We build robot arms and want our own strain wave reducer, with a hollow shaft and its own main bearing, for one joint size.
Our works is a turning, gear-cutting and grinding shop; motor, brake and encoders stay with the arm.

1. Volume is 3,000 a year, at a factory cost of no more than 450 euros.
2. Output torque is 137 Nm rated and 333 Nm at peak. Input speed is up to 4,800 rpm, 3,500 on average, for 10,000 hours.
3. Reduction is 100; our controller accepts 100 or 101. Backlash is at most 10 arcsec.
4. The next arm link hangs on the unit alone, with a tilting moment of 580 Nm.
5. Cables pass through the middle: at least 32 mm clear, end to end.
6. It is no longer than 72 mm over everything, and weighs no more than 3.8 kg.
7. Fixed side: pilots of 147 h7 and 142 h7, and twelve through holes for M5 on a 132 mm circle.
8. Moving side: a spigot of 85 h7, 5 mm high, and sixteen M5 bolts on a 100 mm circle.
9. Drive end: 45 h7, standing 7 mm proud, with six M3 threads on a 40.5 mm circle.
10. It runs indoors in any posture and arrives greased. No grease may reach the motor, the cables or the outside.
11. Our gear cutters are for standard involute teeth, and our grinders do only rounds and flats. We won't buy special machines for this job.

## Design

**What the joint asks for**

Three demands pull against each other: 580 Nm of tilt, a cable bore, and 72 mm of length.

- Output speed is at most 4,800/101 = 47.5 rpm.
- Without losses the motor gives 137/101 = 1.4 Nm at rated load and 333/101 = 3.3 Nm at peak. With losses I expect about 2 Nm at rated load.
- The flexible gear bends twice a turn: 3,500 × 60 × 10,000 × 2 = 4.2 billion times. Its stress must stay below the endurance limit.
- A 45 mm seal track runs at π × 0.045 × 80 = 11.3 m/s.

**Fitting a cable bore, gears and bearing into 72 mm**

| Choice | Taken | Set aside, and why |
|---|---|---|
| Flexspline | Hat, flange outward on the 132 mm circle | Cup: beside a 68 mm shaft bearing, its 80 mm bore leaves 6 mm for bolts. Moving that 12 mm bearing past the cup's bottom makes the unit 77 mm long |
| Main bearing | One row of crossed rollers | Two 110 x 140 x 16 ball bearings and a 6 mm seal need 38 mm where this ring takes 23: about 80 mm overall |
| Cam | Solid with the shaft | Separate cam: its fitting play goes straight into the mesh |
| Covers | Aluminium | Steel: about 160 cm³ × 5.15 g/cm³ adds 0.8 kg, for 4.2 kg |

The large cover, flexspline flange and outer ring form the fixed stack. The inner ring, circular spline and small cover form the moving one. The shaft runs in a 6909 bearing in the large cover and a 6809 in the small one. The result is 65.1 mm long with a 36 mm bore.

**Two teeth a turn**

The flexspline has 200 teeth of module 0.4 and the circular spline 202. With the housing held, the ratio is 202/2 = 101; with the small cover held, it is 100.

The cam lifts the flexspline by 0.4 mm on its long axis and drops it as much on the short one. Circular spline tips stand at 82.7 mm. The flexspline's 83 mm tips become 83.8 mm on the long axis, 0.55 mm deep in mesh, and 82.2 mm on the short, 0.25 mm clear.

Standard cutters mean 20 degree involutes, with a large profile shift. The barrel cones as it flexes, so straight teeth would bind at their ends. The flexspline's tips are therefore crowned, 82.6, 83 and 82.8 mm from inner to open end, and its flanks and roots taper towards the open end. That leaves the circular spline straight, so it can be broached. Its tips are eased by 0.06 mm so that teeth enter freely under load.

**A wall that bends and still carries torque**

Thicker walls bend harder; thinner ones shear harder. I take 0.4 mm in the barrel and 0.3 mm in the diaphragm. Peak shear where the diaphragm leaves its bend is 333,000/(2π × 42.4² × 0.3) = 98 MPa. I estimate bending at 200 MPa, against about 360 MPa that the steel endures at 36 HRC. Bending, shear and the notch at the tooth roots have yet to be combined. This needs a fatigue test.

**Holding the arm on one row of rollers**

Thirty-eight 8 mm rollers sit on a 111 mm circle, alternately crossed. Under pure tilt about half of them work, so the worst one carries 580,000/(55.5 × 9.5) = 1,100 N axially, or 1,560 N square to its track. Over 6.45 mm of contact that gives about 1,500 MPa, against the usual static limit of 4,000.

A split ring would need its own clamping, so both rings are whole. The rollers enter through a 12 mm hole in the inner ring; one in the outer ring would break the 142 mm pilot. A plug closes the hole and is ground with the ring. Its 3 mm pin sees 1,100/(2 × 7.1) = 77 MPa.

**Torque through bolted faces**

The arm's M5 bolts, class 12.9, clamp each stack. At 10 kN a bolt and a friction of 0.1, the outer twelve hold 12 × 10,000 × 0.1 × 0.066 = 792 Nm and the inner sixteen hold 800 Nm. Dowels aren't needed. Small M4 and M3 screws only keep the unit together before fitting.

**Centring without play**

One 141.96 mm bore in the large cover centres both the flexspline and the outer ring, each 141.98 mm. Both are matched to their cover, without play and no more than 0.02 mm tight, as a tighter fit could stretch the rim past 147 mm. The circular spline is nominally 0.03 mm tight in the small cover's skirt and 0.01 mm tight in the inner ring. Its pilots are ground true to its teeth.

Aluminium outgrows steel as the unit warms, so the large cover's fit is loose after at most 0.02/(142 × 0.0000115) = 12 K, and the small cover's nominal one after 0.03/(110 × 0.0000115) = 24 K. From there only the bolts' clamping keeps the centre; that has to be worked out, and backlash tested warm.

**Pieces at 3,000 a year**

The cost aim decides the blanks. A disc for the large cover holds about 356 cm³ and the finished part 88, so forging pays. It also favours broaching and bought bearings. Splines, cams and flexible bearings are gauged and paired for backlash, instead of finish-grinding the teeth.

| Piece | Material | Process and what it asks |
|---|---|---|
| Covers | 6061-T6 | Forged, turned, drilled; tapered insides stay as forged |
| Flexspline | 42CrMo4 | Forged; inside finished while thick, then outside and teeth cut on a mandrel |
| Circular spline | Ductile iron | Turned, drilled, broached, pilots ground; teeth run right through |
| Shaft | 42CrMo4 | Turned from tube, cam milled, hardened, ground; undercuts for the wheel |
| Bearing rings | 100Cr6 | Forged, turned, drilled, tracks hardened and ground; relief at each V's bottom |
| Plug | 100Cr6 | Turned, milled, hardened, ground in its ring |
| Collar | C45 | Turned from tube, back ground |
| Shim | Spring steel | Laser cut, ground to suit |
| Spacers | PA6 | Injection moulded, parted at the waist |

With no cam grinder, we grind the oval as 240 flats. On a 30 mm radius each departs from the curve by 30 × (1 − cos 0.75°) = 0.003 mm.

**Bought parts, grease and cables**

We buy the flexible bearing (60 x 80 x 12), both shaft bearings, rollers, pin, screws, O-rings and seals. The shaft seals are FKM for their lip speed; the slow main seal is NBR. Four O-rings close both faces of both splines, inside the bolt circles. About 55 g of grade 0 grease fills under half the free room. The unit has no cables of its own. The bore turns at motor speed, so the arm needs a fixed guard tube inside it.

**Building it and opening it again**

1. Load rollers and spacers, then fit the plug, pin and main seal.
2. Build up the shaft with its bearings and collar.
3. With the inner ring's lower face on an anvil, press in the circular spline and fit the warmed small cover. No pressing force crosses the rollers.
4. Lay the flexspline in the warmed large cover and insert the shaft from the toothed end.
5. Gauge both halves and grind the shim for 0.03 mm of end float.
6. Lower the output stack. The sprung teeth, 83.8 mm across, pass the inner ring's 85 mm bore. Drive the screws and fit the shaft seals.

For service the shaft seals come out from outside. Splines, cam and flexible bearing stay together as a set.

**Check against the brief**

| Target | Verdict |
|---|---|
| 450 euros | Not costed; forged blanks, broaching, pairing and bought bearings serve it. Prices and machine hours at 3,000 a year are needed before release |
| 137 and 333 Nm | Bolted faces met, 792 Nm at the weaker; flexspline and teeth to be tested |
| 4,800 rpm; 10,000 hours | To be tested: fatigue, flexible bearing, seal heat. The bearing's life over 2.1 billion turns must first be calculated from its load rating |
| Ratio 100 or 101 | Met: 101 with the housing held, 100 with the small cover held |
| 10 arcsec | To be tested on each unit |
| 580 Nm tilt | Met statically: about 1,500 MPa at the worst roller, and 4 × 580,000/(12 × 132) = 1,465 N on the worst bolt, clamped with 10 kN; bearing life over 3,500 × 60 × 10,000/101 = 21 million output turns to be worked out, then tested |
| 32 mm bore | Met, 36 mm; the guard tube and its gap may take 2 mm a side |
| 72 mm; 3.8 kg | Met, 65.1 mm and 3.41 kg, or about 3.47 kg with its grease |
| 147 h7 | Met with matched pieces: 146.96 mm at least, and 146.98 + 0.02 = 147.00 mm at most |
| Other pilots, bolt circles | Met: ring 141.968 to 141.993 mm (h7: 141.960 to 142.000), spigot 84.965 to 85.000 mm (h7: the same) and 5 mm high, shaft end 7 mm proud, circles of 132, 100 and 40.5 mm; the 44.98 mm shaft end is ground to between 44.975 and 44.985 mm, as h7 ends at 44.975 |
| Sealing | To be tested in all postures |
| Existing machines | Met for turning, hobbing and grinding; forging, hardening, moulding and laser cutting are bought in, and so are milling and broaching if we have no machines for them |

These weak spots remain:

- The large cover's rim is turned to between 146.96 and 146.98 mm, and its press fit stretches it by up to 0.02 mm, which leaves nothing to spare below 147.00 mm. Unmatched pieces could be 0.033 mm tight and bring the largest rim to 147.01 mm. Rims need gauging after assembly.
- At the loose ends of their tolerances the three centring fits have up to 0.018 mm of play, so pieces are matched.
- The M3 threads leave only about 0.75 mm of shaft wall on each side, so a permitted screw torque has to be worked out for the arm.
- Below the plug, the pin has only about 1 mm of ring to bear on. Half its load gives 550/(3 × 1) = 183 MPa there, which even unhardened 100Cr6 stands.

design.py (build123d, millimetres) builds the pieces and their assembly, and ends with product, the parts list, where each made piece names the folder of its shop programs. Its other words: bodies: what moves as one, the first standing still; joins: how the copies of a body hold; joints: a tree, each at 0 in the pose drawn; flexible: thin and springy; couples: gears, screws, belts and cables; order: each copy with the way it comes from, and how far; show: about six seconds of the product at work; stands: false if it is held, hung or bolted down; mounted: what a wall, door or bench holds; bends: pressed aside as the other moves; part_of: the larger machine; yearly: how many are made in a year; spec: the ratings, loads, sizes and flows of such a product; tolerances: datums, sizes and fits that matter, by piece.

FILE: design.py
"""Hollow-shaft strain wave reducer, size 32, ratio 100: 137 Nm rated, 333 Nm peak, 4,800 rpm at the input."""

from math import acos, atan, cos, degrees, pi, radians, sin, sqrt, tan

from build123d import *


# Levels along the axis, from the driven end of the shaft
LENGTH = 65.1
COVER_Z = 7  # outer face of the large cover
FLANGE_Z = COVER_Z + 5  # flexspline flange
RING_Z = FLANGE_Z + 3.6  # outer ring
RIM_TOP = COVER_Z + 12
RING_TOP = RING_Z + 23
SPLINE_Z = RING_TOP + 1  # circular spline
SPLINE_TOP = SPLINE_Z + 14
SKIRT_Z = 41.5
DECK_Z = LENGTH - 5  # bolting face of the small cover

RATED_NM, PEAK_NM, TILTING_NM = 137, 333, 580  # gear torques, and the main bearing's moment

# Outside diameters; the pilots at 147, 142, 85 and 45 are h7
LARGE_D, RING_D, SMALL_D, SPIGOT_D, SHAFT_D, BORE_D = 147, 142, 115, 85, 45, 36
RING_FIT_D, SPIGOT_FIT_D, TRACK_D = RING_D - 0.02, SPIGOT_D - 0.02, SHAFT_D - 0.02  # within h7, for the host; the bearings pass over the seal tracks without touching
# The cam is solid with the shaft, so the pilots that centre it have no play: they are light press fits, and nothing is dowelled
RIM_PRESS, COVER_PRESS, SPLINE_PRESS = 0.02, 0.03, 0.01
RIM_BORE = RING_FIT_D - RIM_PRESS  # this one bore centres both the flexspline and the outer ring
RIM_D = LARGE_D - RIM_PRESS  # the press fit stretches the rim, to 147 at most
EDGE, LEAD, ROOT = 0.3, 0.5, -0.5  # broken edge, lead-in chamfer, radius at a shoulder

# Holes as (circle, count, first angle); the clearance holes are ISO 273 medium
CLEAR = {3: 3.4, 4: 4.5, 5: 5.5}
PITCH = {3: 0.5, 4: 0.7, 5: 0.8}
MOUTH = 0.2  # chamfer at the mouths of holes
OUTER_CIRCLE, INNER_CIRCLE = 132, 100
OUTER_BOLTS, OUTER_SCREWS = (OUTER_CIRCLE, 12, 0), (OUTER_CIRCLE, 4, 45)
INNER_BOLTS, INNER_SCREWS = (INNER_CIRCLE, 16, 11.25), (INNER_CIRCLE, 4, 22.5)
SPLINE_SCREWS = (INNER_CIRCLE, 4, 67.5)
SHAFT_HOLES = (40.5, 6, 0)
BUTTON_SEAT, LARGE_SINK, SMALL_SINK = 8, 3, 2.4  # counterbores for ISO 7380 M4
CAP_SEAT, CAP_SINK = 6, 3.5  # counterbores for ISO 4762 M3
THREAD_DEPTH, SHAFT_THREAD_DEPTH = 8, 6
RUN_OUT = 3  # pitches drilled beyond each thread

# Gearing
MODULE, FLEX_TEETH, PRESSURE_ANGLE = 0.4, 200, 20
SPLINE_TEETH = FLEX_TEETH + 2
RATIO = SPLINE_TEETH / (SPLINE_TEETH - FLEX_TEETH)  # input turns to one of the small cover; 100 with the small cover held
WAVE = MODULE  # the cam lifts the flexspline so far on its long axis, and drops it as far on the short one
FLEX_SHIFT, SPLINE_SHIFT = 3, 3.02  # profile shifts; splines, cam and bearing are gauged and paired for 10 arcsec of backlash
# The barrel cones as it flexes: the open end swings further than the plane of the balls, the inner end less. Tips, flanks and roots are crowned for it
FLEX_TIP_D, CROWN_W, INNER_TIP_D, OPEN_TIP_D = 83, 3.2, 82.6, 82.8
CROWN_FALL, CROWN_BOW = 0.032, 0.0014  # shift lost a mm, and a mm squared, from the plane of the balls toward the open end
MESH_DEPTH, TIP_ROOM, ROOT_ROUND = 0.55, 0.1, 0.1
TIP_EASE, TIP_EASE_H = 0.06, 0.25  # the circular spline's tips are eased: teeth enter 0.04 apart, three times the wind-up at peak torque
SPLINE_TIP_D = FLEX_TIP_D + 2 * (WAVE - MESH_DEPTH)
SPLINE_ROOT_D = FLEX_TIP_D + 2 * (WAVE + TIP_ROOM)

# Flexspline and circular spline
FLEX_BORE, FLEX_BEND, FLANGE_BORE = 80, 2, 116
FLEX_WALL, DIAPHRAGM = 0.4, 0.3  # the wave bends them to 200 MPa; at 36 HRC the steel endures 360
FLEX_TOP = SPLINE_TOP - 1
TEETH_Z, TEETH_RAMP = 37, 2
SPLINE_D, SPLINE_PILOT_D = 110, 87
SPLINE_FIT_D, SPLINE_PILOT_FIT_D = SPLINE_D + COVER_PRESS, SPLINE_PILOT_D + SPLINE_PRESS
SPLINE_PILOT_Z = SPLINE_Z - 3

# Crossed roller bearing
ROLLER_CIRCLE, ROLLER_D, ROLLER_L, ROLLERS, RACE_Z = 111, 8, 7.8, 38, 24
RACE_DIAGONAL = (ROLLER_D + 0.01) * sqrt(2)  # graded rollers take up this play and give a light preload
RACE_RELIEF_W, RACE_RELIEF = 1.2, 0.2  # wheel run-out at the bottom of each V
INNER_D, INNER_BORE, OUTER_BORE = 110, 85, 112
INNER_Z, PILOT_BORE_Z = RING_Z + 1.2, SPLINE_PILOT_Z - 1
PLUG_D, PLUG_PLAY, PLUG_FROM, PLUG_TO = 12, 0.005, INNER_BORE / 2, INNER_D / 2 - 0.1  # loading hole along +x
PIN_D, PIN_L, PIN_X, PIN_HOLE_DEPTH = 3, 16, 46.5, 17  # the pin leaves 2.5 to the ring's bore, and 1.6 to the raceway's relief
PIN_FIT_D = PIN_D + 0.01  # class p6: the ring grips the pin, and it slides through the plug
SPACER_D, SPACER_WAIST, SADDLE_R = 6, 1.05, 4.05  # leaves 3.2 of slack round the train: the last roller goes in, and no spacer can topple

# Ball bearings as (bore, outside, width, ball, count)
LARGE_BEARING = (SHAFT_D, 68, 12, 6.35, 16)  # 6909
SMALL_BEARING = (SHAFT_D, 58, 7, 3.5, 24)  # 6809
FLEX_BEARING = (60, FLEX_BORE, 12, 7, 23)
CAM_D, WAVE_LEAD = FLEX_BEARING[0], WAVE + 0.2  # the cam's nose and the flexible bearing's corners lead in by more than the wave
LARGE_BEARING_Z, CAM_Z = 16, 38.6
LARGE_BEARING_TOP = LARGE_BEARING_Z + LARGE_BEARING[2]
BALLS_Z, CAM_TOP = CAM_Z + FLEX_BEARING[2] / 2, CAM_Z + FLEX_BEARING[2]
COLLAR_D, COLLAR_BORE, COLLAR_RIM, COLLAR_H, ABUTMENT_D = 63, 45.1, 1, 1.6, 49
SMALL_BEARING_Z = CAM_TOP + COLLAR_H
SMALL_BEARING_TOP = SMALL_BEARING_Z + SMALL_BEARING[2]
STIFFENER_D, STIFFENER_W = 63, 4  # shoulder that keeps the hollow cam from flexing
UNDERCUT_W, UNDERCUT = 1, 0.25
PRESS = 0.012  # k5 journals and cam, over the bearings' bores
SHIM_D, SHIM_BORE, SHIM_T = 57.8, 53, 0.7
END_FLOAT = 0.03  # each unit's shim is ground to leave this; the cam's thrust, 209 N either way at peak torque, bears on the covers' shoulders

# Insides of the covers, left as forged
LARGE_BOSS_D, SMALL_BOSS_D, DRAFT = 75, 65, 3
FLOOR_D, FLOOR_Z = FLANGE_BORE - 2, FLANGE_Z - 1  # room under the diaphragm
POCKET_D, POCKET_Z = 86, SPLINE_TOP + 2  # grease room above the teeth

# Lip seals as (shaft, seat, width) and O-rings as (bore, cord)
LARGE_SEAL, SMALL_SEAL, MAIN_SEAL = (SHAFT_D, 60, 7), (SHAFT_D, 52, 4), (INNER_D, 122, 6)
SEAL_SUNK, LIP_GRIP = 0.2, 0.2
SEAL_BAND, SEAL_NOTCHES = 0.2, 12  # a sunk band in each seal's back, with a ring of notches
FLANGE_O_RING, SPLINE_O_RING = (118, 1.5), (87, 1.5)
GROOVE_W, GROOVE_DEPTH, STRETCH = 2.1, 1.15, 1  # stretched onto their grooves' inner walls, they stay in when these face down

INPUT_TURN = 3064
OUTPUT_TURN = INPUT_TURN / RATIO

# Half sections as corners (diameter, z, edge): a positive edge is a chamfer, a negative one a radius
LARGE_SEAL_TOP = COVER_Z + SEAL_SUNK + LARGE_SEAL[2]
LARGE_COVER = [
    (LARGE_SEAL[1], COVER_Z, EDGE), (RIM_D, COVER_Z, LEAD), (RIM_D, RIM_TOP, LEAD), (RIM_BORE, RIM_TOP, LEAD),
    (RIM_BORE, FLANGE_Z, ROOT), (FLOOR_D, FLANGE_Z, 0), (FLOOR_D - 0.4, FLOOR_Z, -0.8),
    (LARGE_BOSS_D + 2 * (LARGE_BEARING_TOP - FLOOR_Z) * tan(radians(DRAFT)), FLOOR_Z, -2), (LARGE_BOSS_D, LARGE_BEARING_TOP, 0),
    (LARGE_BEARING[1], LARGE_BEARING_TOP, LEAD), (LARGE_BEARING[1], LARGE_BEARING_Z, ROOT),
    (LARGE_BEARING[1] - 5, LARGE_BEARING_Z, 0), (LARGE_BEARING[1] - 5, LARGE_SEAL_TOP + 1, ROOT),
    (LARGE_SEAL[1] - 3, LARGE_SEAL_TOP + 1, 0), (LARGE_SEAL[1] - 3, LARGE_SEAL_TOP, 0), (LARGE_SEAL[1], LARGE_SEAL_TOP, ROOT)]

SMALL_SEAL_Z = LENGTH - SEAL_SUNK - SMALL_SEAL[2]
SHIM_TOP, SHIM_SEAT_D = SMALL_BEARING_TOP + END_FLOAT + SHIM_T, SMALL_BEARING[1] + 2 * UNDERCUT
SMALL_BOSS_Z = SMALL_BEARING_Z + 0.2
SMALL_COVER = [
    (SMALL_SEAL[1], LENGTH, EDGE), (SPIGOT_FIT_D, LENGTH, LEAD), (SPIGOT_FIT_D, DECK_Z, ROOT), (SMALL_D, DECK_Z, LEAD),
    (SMALL_D, SKIRT_Z, EDGE), (SPLINE_D, SKIRT_Z, LEAD), (SPLINE_D, SPLINE_TOP, ROOT),
    (POCKET_D, SPLINE_TOP, 0), (POCKET_D - 0.4, POCKET_Z, -1.5), (SMALL_BOSS_D + 0.4, POCKET_Z, -1.5),
    (SMALL_BOSS_D, SMALL_BOSS_Z, 0), (SMALL_BEARING[1], SMALL_BOSS_Z, LEAD),
    (SMALL_BEARING[1], SHIM_TOP - UNDERCUT_W, 0), (SHIM_SEAT_D, SHIM_TOP - UNDERCUT_W, 0), (SHIM_SEAT_D, SHIM_TOP, 0),
    (SMALL_SEAL[1] - 2, SHIM_TOP, 0), (SMALL_SEAL[1] - 2, SMALL_SEAL_Z, 0), (SMALL_SEAL[1], SMALL_SEAL_Z, ROOT)]

BARREL_D = FLEX_BORE + 2 * FLEX_WALL
FLEXSPLINE = [
    (FLANGE_BORE, FLANGE_Z, EDGE), (RING_FIT_D, FLANGE_Z, LEAD), (RING_FIT_D, RING_Z, EDGE),
    (BARREL_D, RING_Z, -FLEX_BEND), (BARREL_D, TEETH_Z - TEETH_RAMP, 0), (INNER_TIP_D, TEETH_Z, 0),
    (FLEX_TIP_D, BALLS_Z - CROWN_W / 2, 0), (FLEX_TIP_D, BALLS_Z + CROWN_W / 2, 0), (OPEN_TIP_D, FLEX_TOP, LEAD),
    (FLEX_BORE, FLEX_TOP, EDGE), (FLEX_BORE, RING_Z - DIAPHRAGM, -FLEX_BEND - FLEX_WALL), (FLANGE_BORE, RING_Z - DIAPHRAGM, -1.5)]

CIRCULAR_SPLINE = [
    (SPLINE_TIP_D, SPLINE_PILOT_Z, EDGE), (SPLINE_PILOT_FIT_D, SPLINE_PILOT_Z, EDGE), (SPLINE_PILOT_FIT_D, SPLINE_Z, ROOT),
    (SPLINE_FIT_D, SPLINE_Z, EDGE), (SPLINE_FIT_D, SPLINE_TOP, LEAD), (SPLINE_TIP_D, SPLINE_TOP, EDGE)]


def raceway(land_d):
    """A square V groove with its relief, upward along the land of that diameter."""
    way = 1 if land_d > ROLLER_CIRCLE else -1
    apex = ROLLER_CIRCLE + way * RACE_DIAGONAL
    mouth, half = abs(apex - land_d) / 2, RACE_RELIEF_W / 2
    lower = [(land_d, mouth), (apex - way * RACE_RELIEF_W, half), (apex + 2 * way * RACE_RELIEF, half)]
    return [(d, RACE_Z - h, 0) for d, h in lower] + [(d, RACE_Z + h, 0) for d, h in reversed(lower)]


MAIN_SEAL_Z = RING_TOP - SEAL_SUNK - MAIN_SEAL[2]
OUTER_RING = [
    (MAIN_SEAL[1], RING_TOP, EDGE), (RING_FIT_D, RING_TOP, LEAD), (RING_FIT_D, RING_Z, LEAD),
    (OUTER_BORE, RING_Z, 1.8), *raceway(OUTER_BORE), (OUTER_BORE, MAIN_SEAL_Z, EDGE), (MAIN_SEAL[1], MAIN_SEAL_Z, ROOT)]

INNER_RING = [
    (INNER_BORE, INNER_Z, LEAD), (INNER_D, INNER_Z, LEAD), *raceway(INNER_D), (INNER_D, SPLINE_Z, LEAD),
    (SPLINE_PILOT_D, SPLINE_Z, LEAD), (SPLINE_PILOT_D, PILOT_BORE_Z, 0), (INNER_BORE, PILOT_BORE_Z - 1, 0)]

NECK_D, JOURNAL_D, CAM_CORE_D = SHAFT_D - 2 * UNDERCUT, SHAFT_D + PRESS, CAM_D - 3
SHAFT = [
    (BORE_D, 0, EDGE), (TRACK_D, 0, EDGE), (TRACK_D, LARGE_BEARING_Z - 1, 0), (JOURNAL_D, LARGE_BEARING_Z, 0),
    (JOURNAL_D, LARGE_BEARING_TOP - UNDERCUT_W, 0), (NECK_D, LARGE_BEARING_TOP - UNDERCUT_W, 0), (NECK_D, LARGE_BEARING_TOP, 0),
    (ABUTMENT_D, LARGE_BEARING_TOP, EDGE), (ABUTMENT_D, CAM_Z - STIFFENER_W, -2), (STIFFENER_D, CAM_Z - STIFFENER_W, LEAD),
    (STIFFENER_D, CAM_Z, 0), (CAM_CORE_D, CAM_Z, 0), (CAM_CORE_D, CAM_TOP, 0), (NECK_D, CAM_TOP, 0), (NECK_D, CAM_TOP + UNDERCUT_W, 0),
    (JOURNAL_D, CAM_TOP + UNDERCUT_W, 0), (JOURNAL_D, SMALL_BEARING_TOP, 0), (TRACK_D, SMALL_BEARING_TOP + 1, 0),
    (TRACK_D, LENGTH, EDGE), (BORE_D, LENGTH, EDGE)]

COLLAR = [
    (COLLAR_BORE, 0, 0), (COLLAR_D, 0, 0), (COLLAR_D, COLLAR_RIM, 0), (ABUTMENT_D, COLLAR_RIM, ROOT),
    (ABUTMENT_D, COLLAR_H, 0), (COLLAR_BORE, COLLAR_H, 0)]


def half_section(corners):
    """The sketch of a turned piece, with its chamfers and radii."""
    with BuildSketch() as sketch:
        Polygon(*[(d / 2, z) for d, z, _ in corners], align=None)
        for d, z, edge in corners:
            corner = sketch.vertices().sort_by_distance((d / 2, z, 0))[0]
            if edge > 0:
                chamfer(corner, edge)
            elif edge < 0:
                fillet(corner, -edge)
    return Plane.XZ * sketch.sketch.face()


def on_circle(pattern):
    circle, count, first = pattern
    return PolarLocations(circle / 2, count, first)


def from_above(z):
    return Locations((0, 0, z))


def from_below(z):
    return Locations(Plane((0, 0, z), x_dir=(1, 0, 0), z_dir=(0, 0, -1)))


def groove(o_ring, z):
    """The plan of an O-ring's face groove."""
    with BuildSketch(Plane.XY.offset(z)) as sketch:
        Circle((o_ring[0] + STRETCH) / 2 + GROOVE_W)
        Circle((o_ring[0] + STRETCH) / 2, mode=Mode.SUBTRACT)
    return sketch.sketch


def tapped(size, depth):
    """A blind tapped hole that goes down from z = 0."""
    core, drilled = size - PITCH[size], depth + RUN_OUT * PITCH[size]
    corners = [(0, 0), (size + 2 * MOUTH, 0), (size, -MOUTH), (size, -depth), (core, -depth), (core, -drilled), (0, -drilled - core / 2 * tan(radians(20)))]
    with BuildPart(mode=Mode.PRIVATE) as hole:
        revolve(half_section([(d, z, 0) for d, z in corners]), Axis.Z)
    return hole.part


def flank(teeth, shift, diameters):
    """Points on one flank of an involute tooth that is centred on +x."""
    angle = radians(PRESSURE_ANGLE)
    base, at_pitch = MODULE * teeth * cos(angle), (pi / 2 + 2 * shift * tan(angle)) / teeth
    half = lambda roll: at_pitch + tan(angle) - angle - tan(roll) + roll
    return [Vector(d / 2, 0).rotate(Axis.Z, degrees(half(acos(base / d)))) for d in diameters]


def crown(z):
    """The flexspline's profile shift at that level."""
    return FLEX_SHIFT - CROWN_FALL * (z - BALLS_Z) - CROWN_BOW * (z - BALLS_Z) ** 2


def spline_gap():
    """Points round the circular spline's gap on +x, three to an arc: eased tip, flank, round root, flank, eased tip."""
    foot_d, eased_d = SPLINE_ROOT_D - ROOT_ROUND, SPLINE_TIP_D + 2 * TIP_EASE_H
    diameters = (foot_d, (foot_d + eased_d) / 2, eased_d, eased_d - TIP_EASE_H, SPLINE_TIP_D - 0.1)
    left = [point + Vector(0, TIP_EASE * (max(eased_d - d, 0) / (2 * TIP_EASE_H)) ** 2)
            for d, point in zip(diameters, flank(SPLINE_TEETH, SPLINE_SHIFT, diameters))]
    return [*(Vector(p.X, -p.Y) for p in reversed(left)), Vector(SPLINE_ROOT_D / 2, 0), *left]


def spline_outline(z):
    """The plan of the room inside the circular spline."""
    points = spline_gap()
    with BuildLine() as tooth:
        for k in range(0, len(points) - 1, 2):
            ThreePointArc(*points[k:k + 3])
        Line(points[-1], points[0].rotate(Axis.Z, 360 / SPLINE_TEETH))
    return Pos(0, 0, z) * Face(Wire([edge.rotate(Axis.Z, k * 360 / SPLINE_TEETH) for k in range(SPLINE_TEETH) for edge in tooth.edges()]))


def make_large_cover():
    with BuildPart() as cover:
        revolve(half_section(LARGE_COVER), Axis.Z)
        with from_below(COVER_Z):
            with on_circle(OUTER_BOLTS):
                CounterSinkHole(CLEAR[5] / 2, CLEAR[5] / 2 + MOUTH, counter_sink_angle=90)
            with on_circle(OUTER_SCREWS):
                CounterBoreHole(CLEAR[4] / 2, BUTTON_SEAT / 2, LARGE_SINK)
                CounterSinkHole(BUTTON_SEAT / 2, BUTTON_SEAT / 2 + MOUTH, LARGE_SINK, 90)
        extrude(groove(FLANGE_O_RING, FLANGE_Z), -GROOVE_DEPTH, mode=Mode.SUBTRACT)
    return cover.part


def make_small_cover():
    with BuildPart() as cover:
        revolve(half_section(SMALL_COVER), Axis.Z)
        with from_above(DECK_Z):
            with on_circle(INNER_BOLTS):
                CounterSinkHole(CLEAR[5] / 2, CLEAR[5] / 2 + MOUTH, counter_sink_angle=90)
            with on_circle(INNER_SCREWS):
                CounterBoreHole(CLEAR[4] / 2, BUTTON_SEAT / 2, SMALL_SINK)
                CounterSinkHole(BUTTON_SEAT / 2, BUTTON_SEAT / 2 + MOUTH, SMALL_SINK, 90)
    return cover.part


def make_flexspline():
    """The wave generator springs its toothed rim oval; it is drawn round, as it is cut"""
    with BuildPart() as gap:
        for level in (TEETH_Z - TEETH_RAMP, BALLS_Z, 2 * BALLS_Z - TEETH_Z + TEETH_RAMP):
            root_d, over_d = MODULE * (FLEX_TEETH + 2 * crown(level) - 2.5), FLEX_TIP_D + 0.1
            near = flank(FLEX_TEETH, crown(level), (over_d, (root_d + over_d) / 2, root_d + 2 * ROOT_ROUND))
            far = [Vector(p.X, -p.Y).rotate(Axis.Z, 360 / FLEX_TEETH) for p in reversed(near)]
            with BuildSketch(Plane.XY.offset(level)):
                with BuildLine():
                    ThreePointArc(*near)
                    ThreePointArc(near[-1], Vector(root_d / 2, 0).rotate(Axis.Z, 180 / FLEX_TEETH), far[0])
                    ThreePointArc(*far)
                    Line(far[-1], near[0])
                make_face()
        loft()
    with BuildPart() as flexspline:
        revolve(half_section(FLEXSPLINE), Axis.Z)
        with from_below(FLANGE_Z):
            with on_circle(OUTER_BOLTS):
                Hole(CLEAR[5] / 2)
            with on_circle(OUTER_SCREWS):
                Hole(CLEAR[4] / 2)
        with PolarLocations(0, FLEX_TEETH):
            add(gap.part, mode=Mode.SUBTRACT)
    return flexspline.part


def make_circular_spline():
    with BuildPart() as spline:
        revolve(half_section(CIRCULAR_SPLINE), Axis.Z)
        with from_above(SPLINE_TOP):
            with on_circle(INNER_BOLTS):
                Hole(CLEAR[5] / 2)
            with on_circle(INNER_SCREWS):
                Hole(CLEAR[4] / 2)
            with on_circle(SPLINE_SCREWS):
                CounterBoreHole(CLEAR[3] / 2, CAP_SEAT / 2, CAP_SINK)
        extrude(groove(SPLINE_O_RING, SPLINE_TOP), -GROOVE_DEPTH, mode=Mode.SUBTRACT)
        extrude(groove(SPLINE_O_RING, SPLINE_Z), GROOVE_DEPTH, mode=Mode.SUBTRACT)
        extrude(spline_outline(SPLINE_PILOT_Z), SPLINE_TOP - SPLINE_PILOT_Z, dir=(0, 0, 1), mode=Mode.SUBTRACT)
    return spline.part


def make_outer_ring():
    screw_hole = tapped(4, THREAD_DEPTH)
    with BuildPart() as ring:
        revolve(half_section(OUTER_RING), Axis.Z)
        with from_above(RING_TOP), on_circle(OUTER_BOLTS):
            CounterSinkHole(CLEAR[5] / 2, CLEAR[5] / 2 + MOUTH, counter_sink_angle=90)
        with from_below(RING_Z), on_circle(OUTER_SCREWS):
            add(screw_hole, mode=Mode.SUBTRACT)
        extrude(groove(FLANGE_O_RING, RING_Z), GROOVE_DEPTH, mode=Mode.SUBTRACT)
    return ring.part


def make_inner_ring():
    holes = [(pattern, tapped(size, THREAD_DEPTH)) for pattern, size in ((INNER_BOLTS, 5), (INNER_SCREWS, 4), (SPLINE_SCREWS, 3))]
    with BuildPart() as ring:
        revolve(half_section(INNER_RING), Axis.Z)
        for pattern, hole in holes:
            with from_above(SPLINE_Z), on_circle(pattern):
                add(hole, mode=Mode.SUBTRACT)
        with BuildSketch(Plane.YZ), Locations((0, RACE_Z)):
            Circle(PLUG_D / 2)
        extrude(amount=INNER_D, mode=Mode.SUBTRACT)
        with Locations(Plane.YZ.offset(PLUG_FROM + LEAD)), Locations((0, RACE_Z)):
            Cone(PLUG_D / 2 + 3 * LEAD, PLUG_D / 2, 3 * LEAD, align=(Align.CENTER, Align.CENTER, Align.MAX), mode=Mode.SUBTRACT)
        with from_below(INNER_Z), Locations((PIN_X, 0)):
            CounterSinkHole(PIN_D / 2, PIN_D / 2 + MOUTH, PIN_HOLE_DEPTH, 90)
    return ring.part


def make_plug():
    """Shuts the loading hole. It is ground with its ring, so the raceway runs on across it without a step."""
    with BuildPart() as plug:
        with BuildSketch(Plane.YZ.offset(PLUG_FROM)), Locations((0, RACE_Z)):
            Circle((PLUG_D - PLUG_PLAY) / 2)
        extrude(amount=PLUG_TO - PLUG_FROM)
        chamfer(plug.edges().filter_by(GeomType.CIRCLE), EDGE)
        revolve(half_section(raceway(ROLLER_CIRCLE)), Axis.Z, mode=Mode.SUBTRACT)
        with Locations((PIN_X, 0, RACE_Z)):
            Hole(PIN_FIT_D / 2)
    return plug.part


def make_spacer():
    """Two saddles at right angles, one for each neighbouring roller."""
    with BuildPart() as spacer:
        Cylinder(SPACER_D / 2, SPACER_D)
        with Locations((0, 0, SADDLE_R + SPACER_WAIST / 2)):
            Cylinder(SADDLE_R, 2 * SPACER_D, rotation=(0, 90, 0), mode=Mode.SUBTRACT)
        with Locations((0, 0, -SADDLE_R - SPACER_WAIST / 2)):
            Cylinder(SADDLE_R, 2 * SPACER_D, rotation=(90, 0, 0), mode=Mode.SUBTRACT)
    return spacer.part


def oval(mean_d, z=0):
    """The plan of the cam, or of a face that it bends."""
    with BuildSketch(Plane.XY.offset(z)) as sketch:
        Ellipse(mean_d / 2 + WAVE, mean_d / 2 - WAVE)
    return sketch.sketch


def make_shaft():
    screw_hole = tapped(3, SHAFT_THREAD_DEPTH)
    with BuildPart() as cam:
        extrude(oval(CAM_D + PRESS, CAM_Z + UNDERCUT_W), CAM_TOP - CAM_Z - UNDERCUT_W)
        chamfer(cam.edges().sort_by(Axis.Z)[-1], WAVE_LEAD)
        Hole(ABUTMENT_D / 2, LENGTH)
    with BuildPart() as shaft:
        revolve(half_section(SHAFT), Axis.Z)
        add(cam.part)
        with from_below(0), on_circle(SHAFT_HOLES):
            add(screw_hole, mode=Mode.SUBTRACT)
    return shaft.part


def make_collar():
    """Keeps the flexible bearing on the cam, and spaces the small bearing."""
    with BuildPart() as collar:
        revolve(half_section(COLLAR), Axis.Z)
    return collar.part


def make_shim():
    """Sets the shaft's end float, behind the small bearing's outer ring."""
    with BuildPart() as shim:
        with BuildSketch():
            Circle(SHIM_D / 2)
            Circle(SHIM_BORE / 2, mode=Mode.SUBTRACT)
        extrude(amount=SHIM_T)
    return shim.part


# Bought parts

def make_roller():
    with BuildPart() as roller:
        Cylinder(ROLLER_D / 2, ROLLER_L)
        chamfer(roller.edges().filter_by(GeomType.CIRCLE), EDGE)
    return roller.part


def make_bearing_inner(bore, outside, width, ball, count):
    """The inner ring, with balls and cage."""
    circle = (bore + outside) / 2
    land = circle - 0.65 * ball
    with BuildPart() as ring:
        revolve(half_section([(bore, 0, EDGE), (land, 0, 0), (land, width, 0), (bore, width, EDGE)]), Axis.Z)
        with Locations((0, 0, width / 2)):
            Torus(circle / 2, ball / 2 - 0.1, mode=Mode.SUBTRACT)
            with PolarLocations(circle / 2, count):
                Sphere(ball / 2, rotation=(0, 90, 0))
        revolve(half_section([(circle + i * ball / 3, (width + j * ball / 4) / 2, 0) for i, j in ((-1, -1), (1, -1), (1, 1), (-1, 1))]), Axis.Z)
    return ring.part


def make_bearing_outer(bore, outside, width, ball, count):
    circle = (bore + outside) / 2
    land = circle + 0.65 * ball
    with BuildPart() as ring:
        revolve(half_section([(land, 0, 0), (outside, 0, LEAD), (outside, width, LEAD), (land, width, 0)]), Axis.Z)
        with Locations((0, 0, width / 2)):
            Torus(circle / 2, ball / 2 + 0.01, mode=Mode.SUBTRACT)
    return ring.part


FLEX_CIRCLE = (FLEX_BEARING[0] + FLEX_BEARING[1]) / 2
FLEX_BALL_SPOTS = [((FLEX_CIRCLE / 2 + WAVE) * cos(2 * pi * k / FLEX_BEARING[4]), (FLEX_CIRCLE / 2 - WAVE) * sin(2 * pi * k / FLEX_BEARING[4]), FLEX_BEARING[2] / 2) for k in range(FLEX_BEARING[4])]


def make_flex_ring(bore, outside):
    """A ring of the flexible bearing, in the oval that the cam gives it."""
    width, ball = FLEX_BEARING[2:4]
    with BuildPart() as ring:
        extrude(oval(outside), width)
        extrude(oval(bore), width, mode=Mode.SUBTRACT)
        corners = ring.edges().filter_by(GeomType.ELLIPSE).sort_by(SortBy.LENGTH)
        fillet(corners[:2] if bore == CAM_D else corners[-2:], WAVE_LEAD)
        with BuildSketch(Plane.XZ), Locations((FLEX_CIRCLE / 2 + WAVE, width / 2)):
            Circle(ball / 2 + 0.01)
        sweep(path=oval(FLEX_CIRCLE, width / 2).wire(), is_frenet=True, mode=Mode.SUBTRACT)
    return ring.part


def make_flex_ball():
    with BuildPart() as ball:
        Sphere(FLEX_BEARING[3] / 2)
    return ball.part


def make_flex_cage():
    """A crown that snaps over the balls."""
    width, ball = FLEX_BEARING[2:4]
    with BuildPart() as cage:
        extrude(oval(FLEX_CIRCLE + 3, width / 2 - 1.5), width / 2 + 1)
        extrude(oval(FLEX_CIRCLE - 3), width, mode=Mode.SUBTRACT)
        with Locations(*FLEX_BALL_SPOTS):
            Sphere(ball / 2 + 0.05, mode=Mode.SUBTRACT)
    return cage.part


def make_lip_seal(shaft, seat, width):
    """Its back lies on z = 0; the sealing lip and the dust lip are drawn into the shaft."""
    at = lambda across, along, edge=0: (shaft + across * (seat - shaft), along * width, edge)
    band = [at(0.55, 0), at(0.57, SEAL_BAND / width), at(0.79, SEAL_BAND / width), at(0.81, 0)]
    corners = [at(0.47, 0), *band, at(1, 0, 0.2), at(1, 1, LEAD), at(0.7, 1), at(0.7, 0.35), at(0.42, 0.35), at(0.42, 0.85), at(0.12, 0.85),
               (shaft - 2 * LIP_GRIP, 0.68 * width, 0), at(0.15, 0.42), at(0.15, 0.3), (shaft - LIP_GRIP, 0.15 * width, 0), at(0.06, 0), at(0.22, 0.15), at(0.42, 0.15)]
    with BuildPart() as seal:
        revolve(half_section(corners), Axis.Z)
        with PolarLocations(at(0.68, 0)[0] / 2, SEAL_NOTCHES):
            Box((seat - shaft) / 10, 1.8, 1.2, mode=Mode.SUBTRACT)
    return seal.part


def make_o_ring(bore, cord):
    with BuildPart() as ring:
        Torus((bore + STRETCH + cord) / 2, cord / 2)
    return ring.part


def make_screw(size, length, head_d, head_h, socket, button=False):
    with BuildPart() as screw:
        with BuildSketch(Plane.XZ):
            with BuildLine():
                Polyline((head_d / 2, 0.35), (head_d / 2, 0), (size / 2, 0), (size / 2, 0.45 - length), (size / 2 - 0.45, -length), (0, -length), (0, head_h), (0.65 * socket, head_h))
                if button:
                    RadiusArc((0.65 * socket, head_h), (head_d / 2, 0.35), 0.55 * head_d)
                else:
                    Polyline((0.65 * socket, head_h), (head_d / 2 - EDGE, head_h), (head_d / 2, head_h - EDGE), (head_d / 2, 0.35))
            make_face()
        revolve(axis=Axis.Z)
        with BuildSketch(Plane.XY.offset(head_h)):
            RegularPolygon(socket / 2, 6, major_radius=False)
        extrude(amount=-0.6 * head_h, mode=Mode.SUBTRACT)
    return screw.part


def make_pin():
    with BuildPart() as pin:
        Cylinder(PIN_FIT_D / 2, PIN_L, align=(Align.CENTER, Align.CENTER, Align.MIN))
        chamfer(pin.edges().filter_by(GeomType.CIRCLE), PIN_D / 10)
    return pin.part


INPUT, OUTPUT, FLIP = Rot(0, 0, INPUT_TURN), Rot(0, 0, OUTPUT_TURN), Rot(180, 0, 0)
ROLLER_STEP = 360 / ROLLERS
# A spacer lies on the line that is square to the axes of both its rollers
SPACER_R, SPACER_TILT = ROLLER_CIRCLE / 2 * cos(pi / ROLLERS) ** 3, degrees(atan(sin(pi / ROLLERS)))

if __name__ == "__main__":
    roller, spacer, flex_ball = make_roller(), make_spacer(), make_flex_ball()
    flange_o_ring, spline_o_ring = make_o_ring(*FLANGE_O_RING), make_o_ring(*SPLINE_O_RING)
    large_screw, small_screw = make_screw(4, 12, 7.6, 2.2, 2.5, button=True), make_screw(4, 25, 7.6, 2.2, 2.5, button=True)
    spline_screw = make_screw(3, 16, 5.5, 3, 2.5)
    roller_places = [OUTPUT * Rot(0, 0, k * ROLLER_STEP) * Pos(ROLLER_CIRCLE / 2, 0, RACE_Z) * Rot(0, 45 + 90 * k, 0) for k in range(ROLLERS)]
    spacer_places = [OUTPUT * Rot(0, 0, (k + 0.5) * ROLLER_STEP) * Pos(SPACER_R, 0, RACE_Z) * Rot((-1) ** k * SPACER_TILT, 0, 0)
                     * Rot(0, 45 + 90 * k, 0) * Rot(-90, 0, 0) for k in range(ROLLERS)]
    wave, seated = INPUT * Pos(0, 0, CAM_Z), GROOVE_DEPTH / 2
    assembly = Compound(children=[
        Location() * make_large_cover(),  # Large cover-1
        Location() * make_flexspline(),  # Flexspline-1
        Location() * make_outer_ring(),  # Outer ring-1
        *[Pos(0, 0, COVER_Z + LARGE_SINK) * place * FLIP * large_screw for place in on_circle(OUTER_SCREWS)],  # Large cover screw
        Pos(0, 0, FLANGE_Z - seated) * flange_o_ring,  # Flange O-ring-1
        Pos(0, 0, RING_Z + seated) * flange_o_ring,  # Flange O-ring-2
        Pos(0, 0, COVER_Z + SEAL_SUNK) * make_lip_seal(*LARGE_SEAL),  # Large seal-1
        Pos(0, 0, RING_TOP - SEAL_SUNK) * FLIP * make_lip_seal(*MAIN_SEAL),  # Main seal-1
        Pos(0, 0, LARGE_BEARING_Z) * make_bearing_outer(*LARGE_BEARING),  # Large bearing outer-1
        *[place * roller for place in roller_places],  # Roller
        *[place * spacer for place in spacer_places],  # Spacer
        OUTPUT * make_inner_ring(),  # Inner ring-1
        OUTPUT * make_plug(),  # Plug-1
        OUTPUT * Pos(PIN_X, 0, INNER_Z) * make_pin(),  # Plug pin-1
        OUTPUT * make_circular_spline(),  # Circular spline-1
        *[OUTPUT * Pos(0, 0, SPLINE_TOP - CAP_SINK) * place * spline_screw for place in on_circle(SPLINE_SCREWS)],  # Spline screw
        Pos(0, 0, SPLINE_Z + seated) * spline_o_ring,  # Spline O-ring-1
        Pos(0, 0, SPLINE_TOP - seated) * spline_o_ring,  # Spline O-ring-2
        OUTPUT * make_small_cover(),  # Small cover-1
        *[OUTPUT * Pos(0, 0, DECK_Z - SMALL_SINK) * place * small_screw for place in on_circle(INNER_SCREWS)],  # Small cover screw
        Pos(0, 0, LENGTH - SEAL_SUNK) * Rot(0, 0, 15) * FLIP * make_lip_seal(*SMALL_SEAL),  # Small seal-1
        Pos(0, 0, SHIM_TOP - SHIM_T) * make_shim(),  # Shim-1
        Pos(0, 0, SMALL_BEARING_Z) * make_bearing_outer(*SMALL_BEARING),  # Small bearing outer-1
        INPUT * make_shaft(),  # Shaft-1
        Pos(0, 0, CAM_TOP) * make_collar(),  # Collar-1
        Pos(0, 0, LARGE_BEARING_Z) * make_bearing_inner(*LARGE_BEARING),  # Large bearing inner-1
        Pos(0, 0, SMALL_BEARING_Z) * make_bearing_inner(*SMALL_BEARING),  # Small bearing inner-1
        wave * make_flex_ring(CAM_D, CAM_D + 4),  # Flex bearing inner-1
        wave * make_flex_ring(FLEX_BORE - 4, FLEX_BORE),  # Flex bearing outer-1
        wave * make_flex_cage(),  # Flex bearing cage-1
        *[wave * Pos(spot) * flex_ball for spot in FLEX_BALL_SPOTS],  # Flex bearing ball
    ])


def copies(name, count):
    return [f"{name}-{k + 1}" for k in range(count)]


UP, DOWN, CENTRE = [0, 0, 1], [0, 0, -1], [0, 0, RACE_Z]
INWARD = -Vector(1, 0, 0).rotate(Axis.Z, OUTPUT_TURN)  # through the loading hole
FLEX_UNIT = ["Flex bearing inner-1", "Flex bearing outer-1", "Flex bearing cage-1", *copies("Flex bearing ball", FLEX_BEARING[4])]
FLEX_NAME = "flexible ball bearing 60x80x12 for strain wave gear size 32"
TRAIN = [copy for pair in zip(copies("Roller", ROLLERS), copies("Spacer", ROLLERS)) for copy in pair]
THROUGH_HOLE = [list(INWARD * 25), [0, 0, 30]]
LOADING = [{"put": [TRAIN[k]], "path": THROUGH_HOLE, "turn": {"at": CENTRE, "axis": UP, "angle": -k * ROLLER_STEP / 2}} for k in range(len(TRAIN) - 2, 0, -1)]
LOADING.append({"put": [TRAIN[-1]], "path": THROUGH_HOLE, "turn": {"at": CENTRE, "axis": UP, "angle": ROLLER_STEP / 2}})
# The last roller goes in while its two spacers are pushed apart, which takes up the play of the whole train
PUSHED = {TRAIN[k]: list(Vector(0, 1.55 * k, 0).rotate(Axis.Z, OUTPUT_TURN + k * ROLLER_STEP / 2)) for k in (1, -1)}
LOADING.append({"put": [TRAIN[0]], "path": THROUGH_HOLE, "aside": PUSHED})

product = {
    "name": "Hollow-shaft strain wave reducer, size 32, ratio 100",
    "yearly": 3000,
    "pieces": {
        "Large cover": {"folder": "large_cover", "material": "aluminium 6061-T6", "finish": "aluminium"},
        "Small cover": {"folder": "small_cover", "material": "aluminium 6061-T6", "finish": "aluminium"},
        "Flexspline": {"folder": "flexspline", "material": "alloy steel 42CrMo4", "finish": "steel", "flexible": True},
        "Circular spline": {"folder": "circular_spline", "material": "ductile iron", "finish": "steel"},
        "Shaft": {"folder": "shaft", "material": "alloy steel 42CrMo4", "finish": "polished steel"},
        "Collar": {"folder": "collar", "material": "steel C45", "finish": "steel"},
        "Shim": {"folder": "shim", "material": "spring steel", "finish": "steel"},
        "Outer ring": {"folder": "outer_ring", "material": "bearing steel 100Cr6", "finish": "polished steel"},
        "Inner ring": {"folder": "inner_ring", "material": "bearing steel 100Cr6", "finish": "polished steel"},
        "Plug": {"folder": "plug", "material": "bearing steel 100Cr6", "finish": "steel"},
        "Spacer": {"folder": "spacer", "material": "PA6", "finish": "white plastic"},
        "Roller": {"bought": "cylindrical roller 8x7.8, hardened and graded", "material": "bearing steel 100Cr6", "finish": "steel"},
        "Plug pin": {"bought": f"dowel pin {PIN_D}x{PIN_L}, class p6, hardened and ground", "material": "bearing steel 100Cr6", "finish": "steel"},
        "Large bearing inner": {"bought": "ball bearing 6909 45x68x12", "material": "bearing steel 100Cr6", "finish": "steel"},
        "Large bearing outer": {"bought": "ball bearing 6909 45x68x12", "material": "bearing steel 100Cr6", "finish": "steel"},
        "Small bearing inner": {"bought": "ball bearing 6809 45x58x7", "material": "bearing steel 100Cr6", "finish": "steel"},
        "Small bearing outer": {"bought": "ball bearing 6809 45x58x7", "material": "bearing steel 100Cr6", "finish": "steel"},
        "Flex bearing inner": {"bought": FLEX_NAME, "material": "bearing steel 100Cr6", "finish": "steel"},
        "Flex bearing outer": {"bought": FLEX_NAME, "material": "bearing steel 100Cr6", "finish": "steel"},
        "Flex bearing ball": {"bought": FLEX_NAME, "material": "bearing steel 100Cr6", "finish": "chrome"},
        "Flex bearing cage": {"bought": FLEX_NAME, "material": "PA6-GF30", "finish": "#3a342c plastic"},
        "Large seal": {"bought": "rotary shaft seal TC 45x60x7 FKM", "material": "rubber FKM", "finish": "#7d4b40 rubber"},
        "Small seal": {"bought": "rotary shaft seal TC 45x52x4 FKM", "material": "rubber FKM", "finish": "black rubber"},
        "Main seal": {"bought": "rotary shaft seal TC 110x122x6 NBR", "material": "rubber NBR", "finish": "black rubber"},
        "Flange O-ring": {"bought": "ORING 118x1.5", "material": "rubber NBR"},
        "Spline O-ring": {"bought": "ORING 87x1.5", "material": "rubber NBR"},
        # These screws, set with thread locker, keep the unit together; the host's twelve and sixteen M5 bolts, class 12.9, carry the torque and are left off
        "Large cover screw": {"bought": "ISO7380 M4x12", "finish": "blackened steel"},
        "Small cover screw": {"bought": "ISO7380 M4x25", "finish": "blackened steel"},
        "Spline screw": {"bought": "ISO4762 M3x16", "finish": "blackened steel"},
    },
    "bodies": {
        "housing": ["Large cover-1", "Flexspline-1", "Outer ring-1"],
        "output": ["Inner ring-1", "Plug-1", "Plug pin-1", "Circular spline-1", "Small cover-1", "Small seal-1", "Shim-1", "Small bearing outer-1",
                   *copies("Spline screw", 4), *copies("Small cover screw", 4), *copies("Spline O-ring", 2)],
        "input": ["Shaft-1", "Collar-1", "Large bearing inner-1", "Small bearing inner-1", *FLEX_UNIT],
    },
    "joins": [
        ["Large bearing inner-1", "Shaft-1", "press"], ["Small bearing inner-1", "Shaft-1", "press"], ["Flex bearing inner-1", "Shaft-1", "press"],
        ["Large seal-1", "Large cover-1", "press"], ["Small seal-1", "Small cover-1", "press"], ["Main seal-1", "Outer ring-1", "press"],
        ["Flexspline-1", "Large cover-1", "press"], ["Outer ring-1", "Large cover-1", "press"],
        ["Circular spline-1", "Inner ring-1", "press"], ["Circular spline-1", "Small cover-1", "press"], ["Plug pin-1", "Inner ring-1", "press"],
    ],
    # The pilots that centre both splines and the cam on one another, and the h7 pilots for the host
    # The flexspline and the outer ring are matched to their large cover: no play, and no more than 0.02 tight
    "tolerances": {
        "Large cover": {"features": [{"at": [RIM_BORE / 2, 0, RING_Z], "size": "H6"},
                                     {"at": [RIM_D / 2, 0, FLANGE_Z], "size": [-0.02, 0]}]},
        "Flexspline": {"features": [{"at": [RING_FIT_D / 2, 0, (FLANGE_Z + RING_Z) / 2], "size": "js6"}]},
        "Outer ring": {"features": [{"at": [RING_FIT_D / 2, 0, RACE_Z], "size": "js6"}]},
        "Inner ring": {"features": [{"at": [SPLINE_PILOT_D / 2, 0, (SPLINE_PILOT_Z + SPLINE_Z) / 2], "size": "H5"}]},
        "Circular spline": {"features": [{"at": [0, 0, (SPLINE_PILOT_Z + SPLINE_Z) / 2], "d": SPLINE_PILOT_FIT_D, "size": "js5"},
                                         {"at": [0, 0, BALLS_Z], "d": SPLINE_FIT_D, "size": "js6"}]},
        "Small cover": {"features": [{"at": [SPLINE_D / 2, 0, BALLS_Z], "size": "H6"},
                                     {"at": [SPIGOT_FIT_D / 2, 0, (DECK_Z + LENGTH) / 2], "size": [-0.015, 0.02]}]},
        "Shaft": {"features": [{"at": [TRACK_D / 2, 0, COVER_Z / 2], "size": [-0.005, 0.005]}]},
    },
    # Sold without motor, brake, encoder or cable: the host bolts its drive to the shaft end and leads its cables through the bore
    "joints": [
        {"name": "input", "type": "hinge", "on": "housing", "moves": "input", "at": CENTRE, "axis": UP},
        {"name": "output", "type": "hinge", "on": "housing", "moves": "output", "at": CENTRE, "axis": UP},
    ],
    # The cam bends the flexspline into mesh on its long axis; each input turn carries the circular spline on by two teeth
    "couples": [{"follows": "output", "drive": "input", "ratio": 1 / RATIO, "between": ["Circular spline-1", "Flexspline-1"]}],
    "bends": [["Flexspline-1", "Flex bearing outer-1"]],
    # 55 g of grade 0 grease, under half the free room, goes in as the unit is built up, and is no piece here
    # Each cover is warmed by 40 K and slips over its pilot; two guide pins through the bolt holes clock each stack until it is screwed
    "order": [
        {"group": "main bearing", "steps": [
            {"put": ["Outer ring-1"]},
            {"put": ["Inner ring-1"], "from": UP, "travel": 30},
            *LOADING,  # pushed in from a magazine, in which they already lie crosswise
            {"put": ["Plug-1"], "path": THROUGH_HOLE},
            {"put": ["Plug pin-1"], "from": DOWN, "travel": 25},
            {"put": ["Main seal-1"], "from": UP, "travel": 15},
            {"put": ["Flange O-ring-2"], "from": DOWN, "travel": 10}]},
        {"group": "wave generator", "steps": [
            {"put": ["Shaft-1"]},
            {"put": FLEX_UNIT, "from": UP, "travel": 35},
            {"put": ["Collar-1"], "from": UP, "travel": 20},
            {"put": ["Small bearing inner-1", "Small bearing outer-1"], "from": UP, "travel": 20},
            {"put": ["Large bearing inner-1", "Large bearing outer-1"], "from": DOWN, "travel": 35}]},
        {"group": "spline", "steps": [{"put": ["Circular spline-1"]}, {"put": ["Spline O-ring-1"], "from": DOWN, "travel": 10}]},
        # The inner ring's lower face is still open and stands on the anvil, so neither pilot is pressed through the rollers or the flexspline
        {"group": "output stack", "steps": [
            {"put": ["@main bearing"]},
            {"put": ["@spline"], "from": UP, "travel": 15},
            {"put": copies("Spline screw", 4), "from": UP, "travel": 25},
            {"put": ["Spline O-ring-2"], "from": UP, "travel": 10},
            {"put": ["Small cover-1"], "from": UP, "travel": 25},
            {"put": copies("Small cover screw", 4), "from": UP, "travel": 35},
            {"put": ["Shim-1"], "from": DOWN, "travel": 55}]},  # ground to the gauged depths of both halves; grease holds it
        {"put": ["Large cover-1"]},
        {"put": ["Flange O-ring-1"], "from": UP, "travel": 25},
        {"put": ["Flexspline-1"], "from": UP, "travel": 25},
        # The wave generator springs the flexspline oval and stops on the cover's shoulder
        {"put": ["@wave generator"], "from": UP, "travel": 60},
        # The output turns freely until its teeth find their gaps; then the small bearing enters its seat, and last the outer ring, pushed on its own face, enters the rim
        {"put": ["@output stack"], "from": UP, "travel": 55},
        {"put": copies("Large cover screw", 4), "from": DOWN, "travel": 25},
        # The lips ride over a fitting sleeve
        {"put": ["Small seal-1"], "from": UP, "travel": 10},
        {"put": ["Large seal-1"], "from": DOWN, "travel": 20},
    ],
    "show": [{"move": {"input": 360}, "seconds": 1.5}, {"move": {"input": 190 * RATIO}, "seconds": 3}, {"move": {"input": 90 * RATIO}, "seconds": 1.5}],
    "stands": False, "mounted": ["Large cover-1"], "part_of": "robot joint",
    "spec": {
        "size": [LARGE_D, LARGE_D, LENGTH], "grams": 3411,
        "mates": [["Large cover-1", f"PCD {OUTER_CIRCLE}"], ["Small cover-1", f"PCD {INNER_CIRCLE}"], ["Shaft-1", f"PCD {SHAFT_HOLES[0]}"]],
        "loads": [{"joint": "output", "newton_metres": PEAK_NM},
                  {"on": "Inner ring-1", "newtons": TILTING_NM * 2000 / INNER_CIRCLE, "way": DOWN, "at": [INNER_CIRCLE / 2, 0, SPLINE_Z]}],
        "work": [{"drive": "input", "by": "motor", "out": "output", "travel": 360 / RATIO, "newtons": 1000 * RATED_NM}],
    },
}
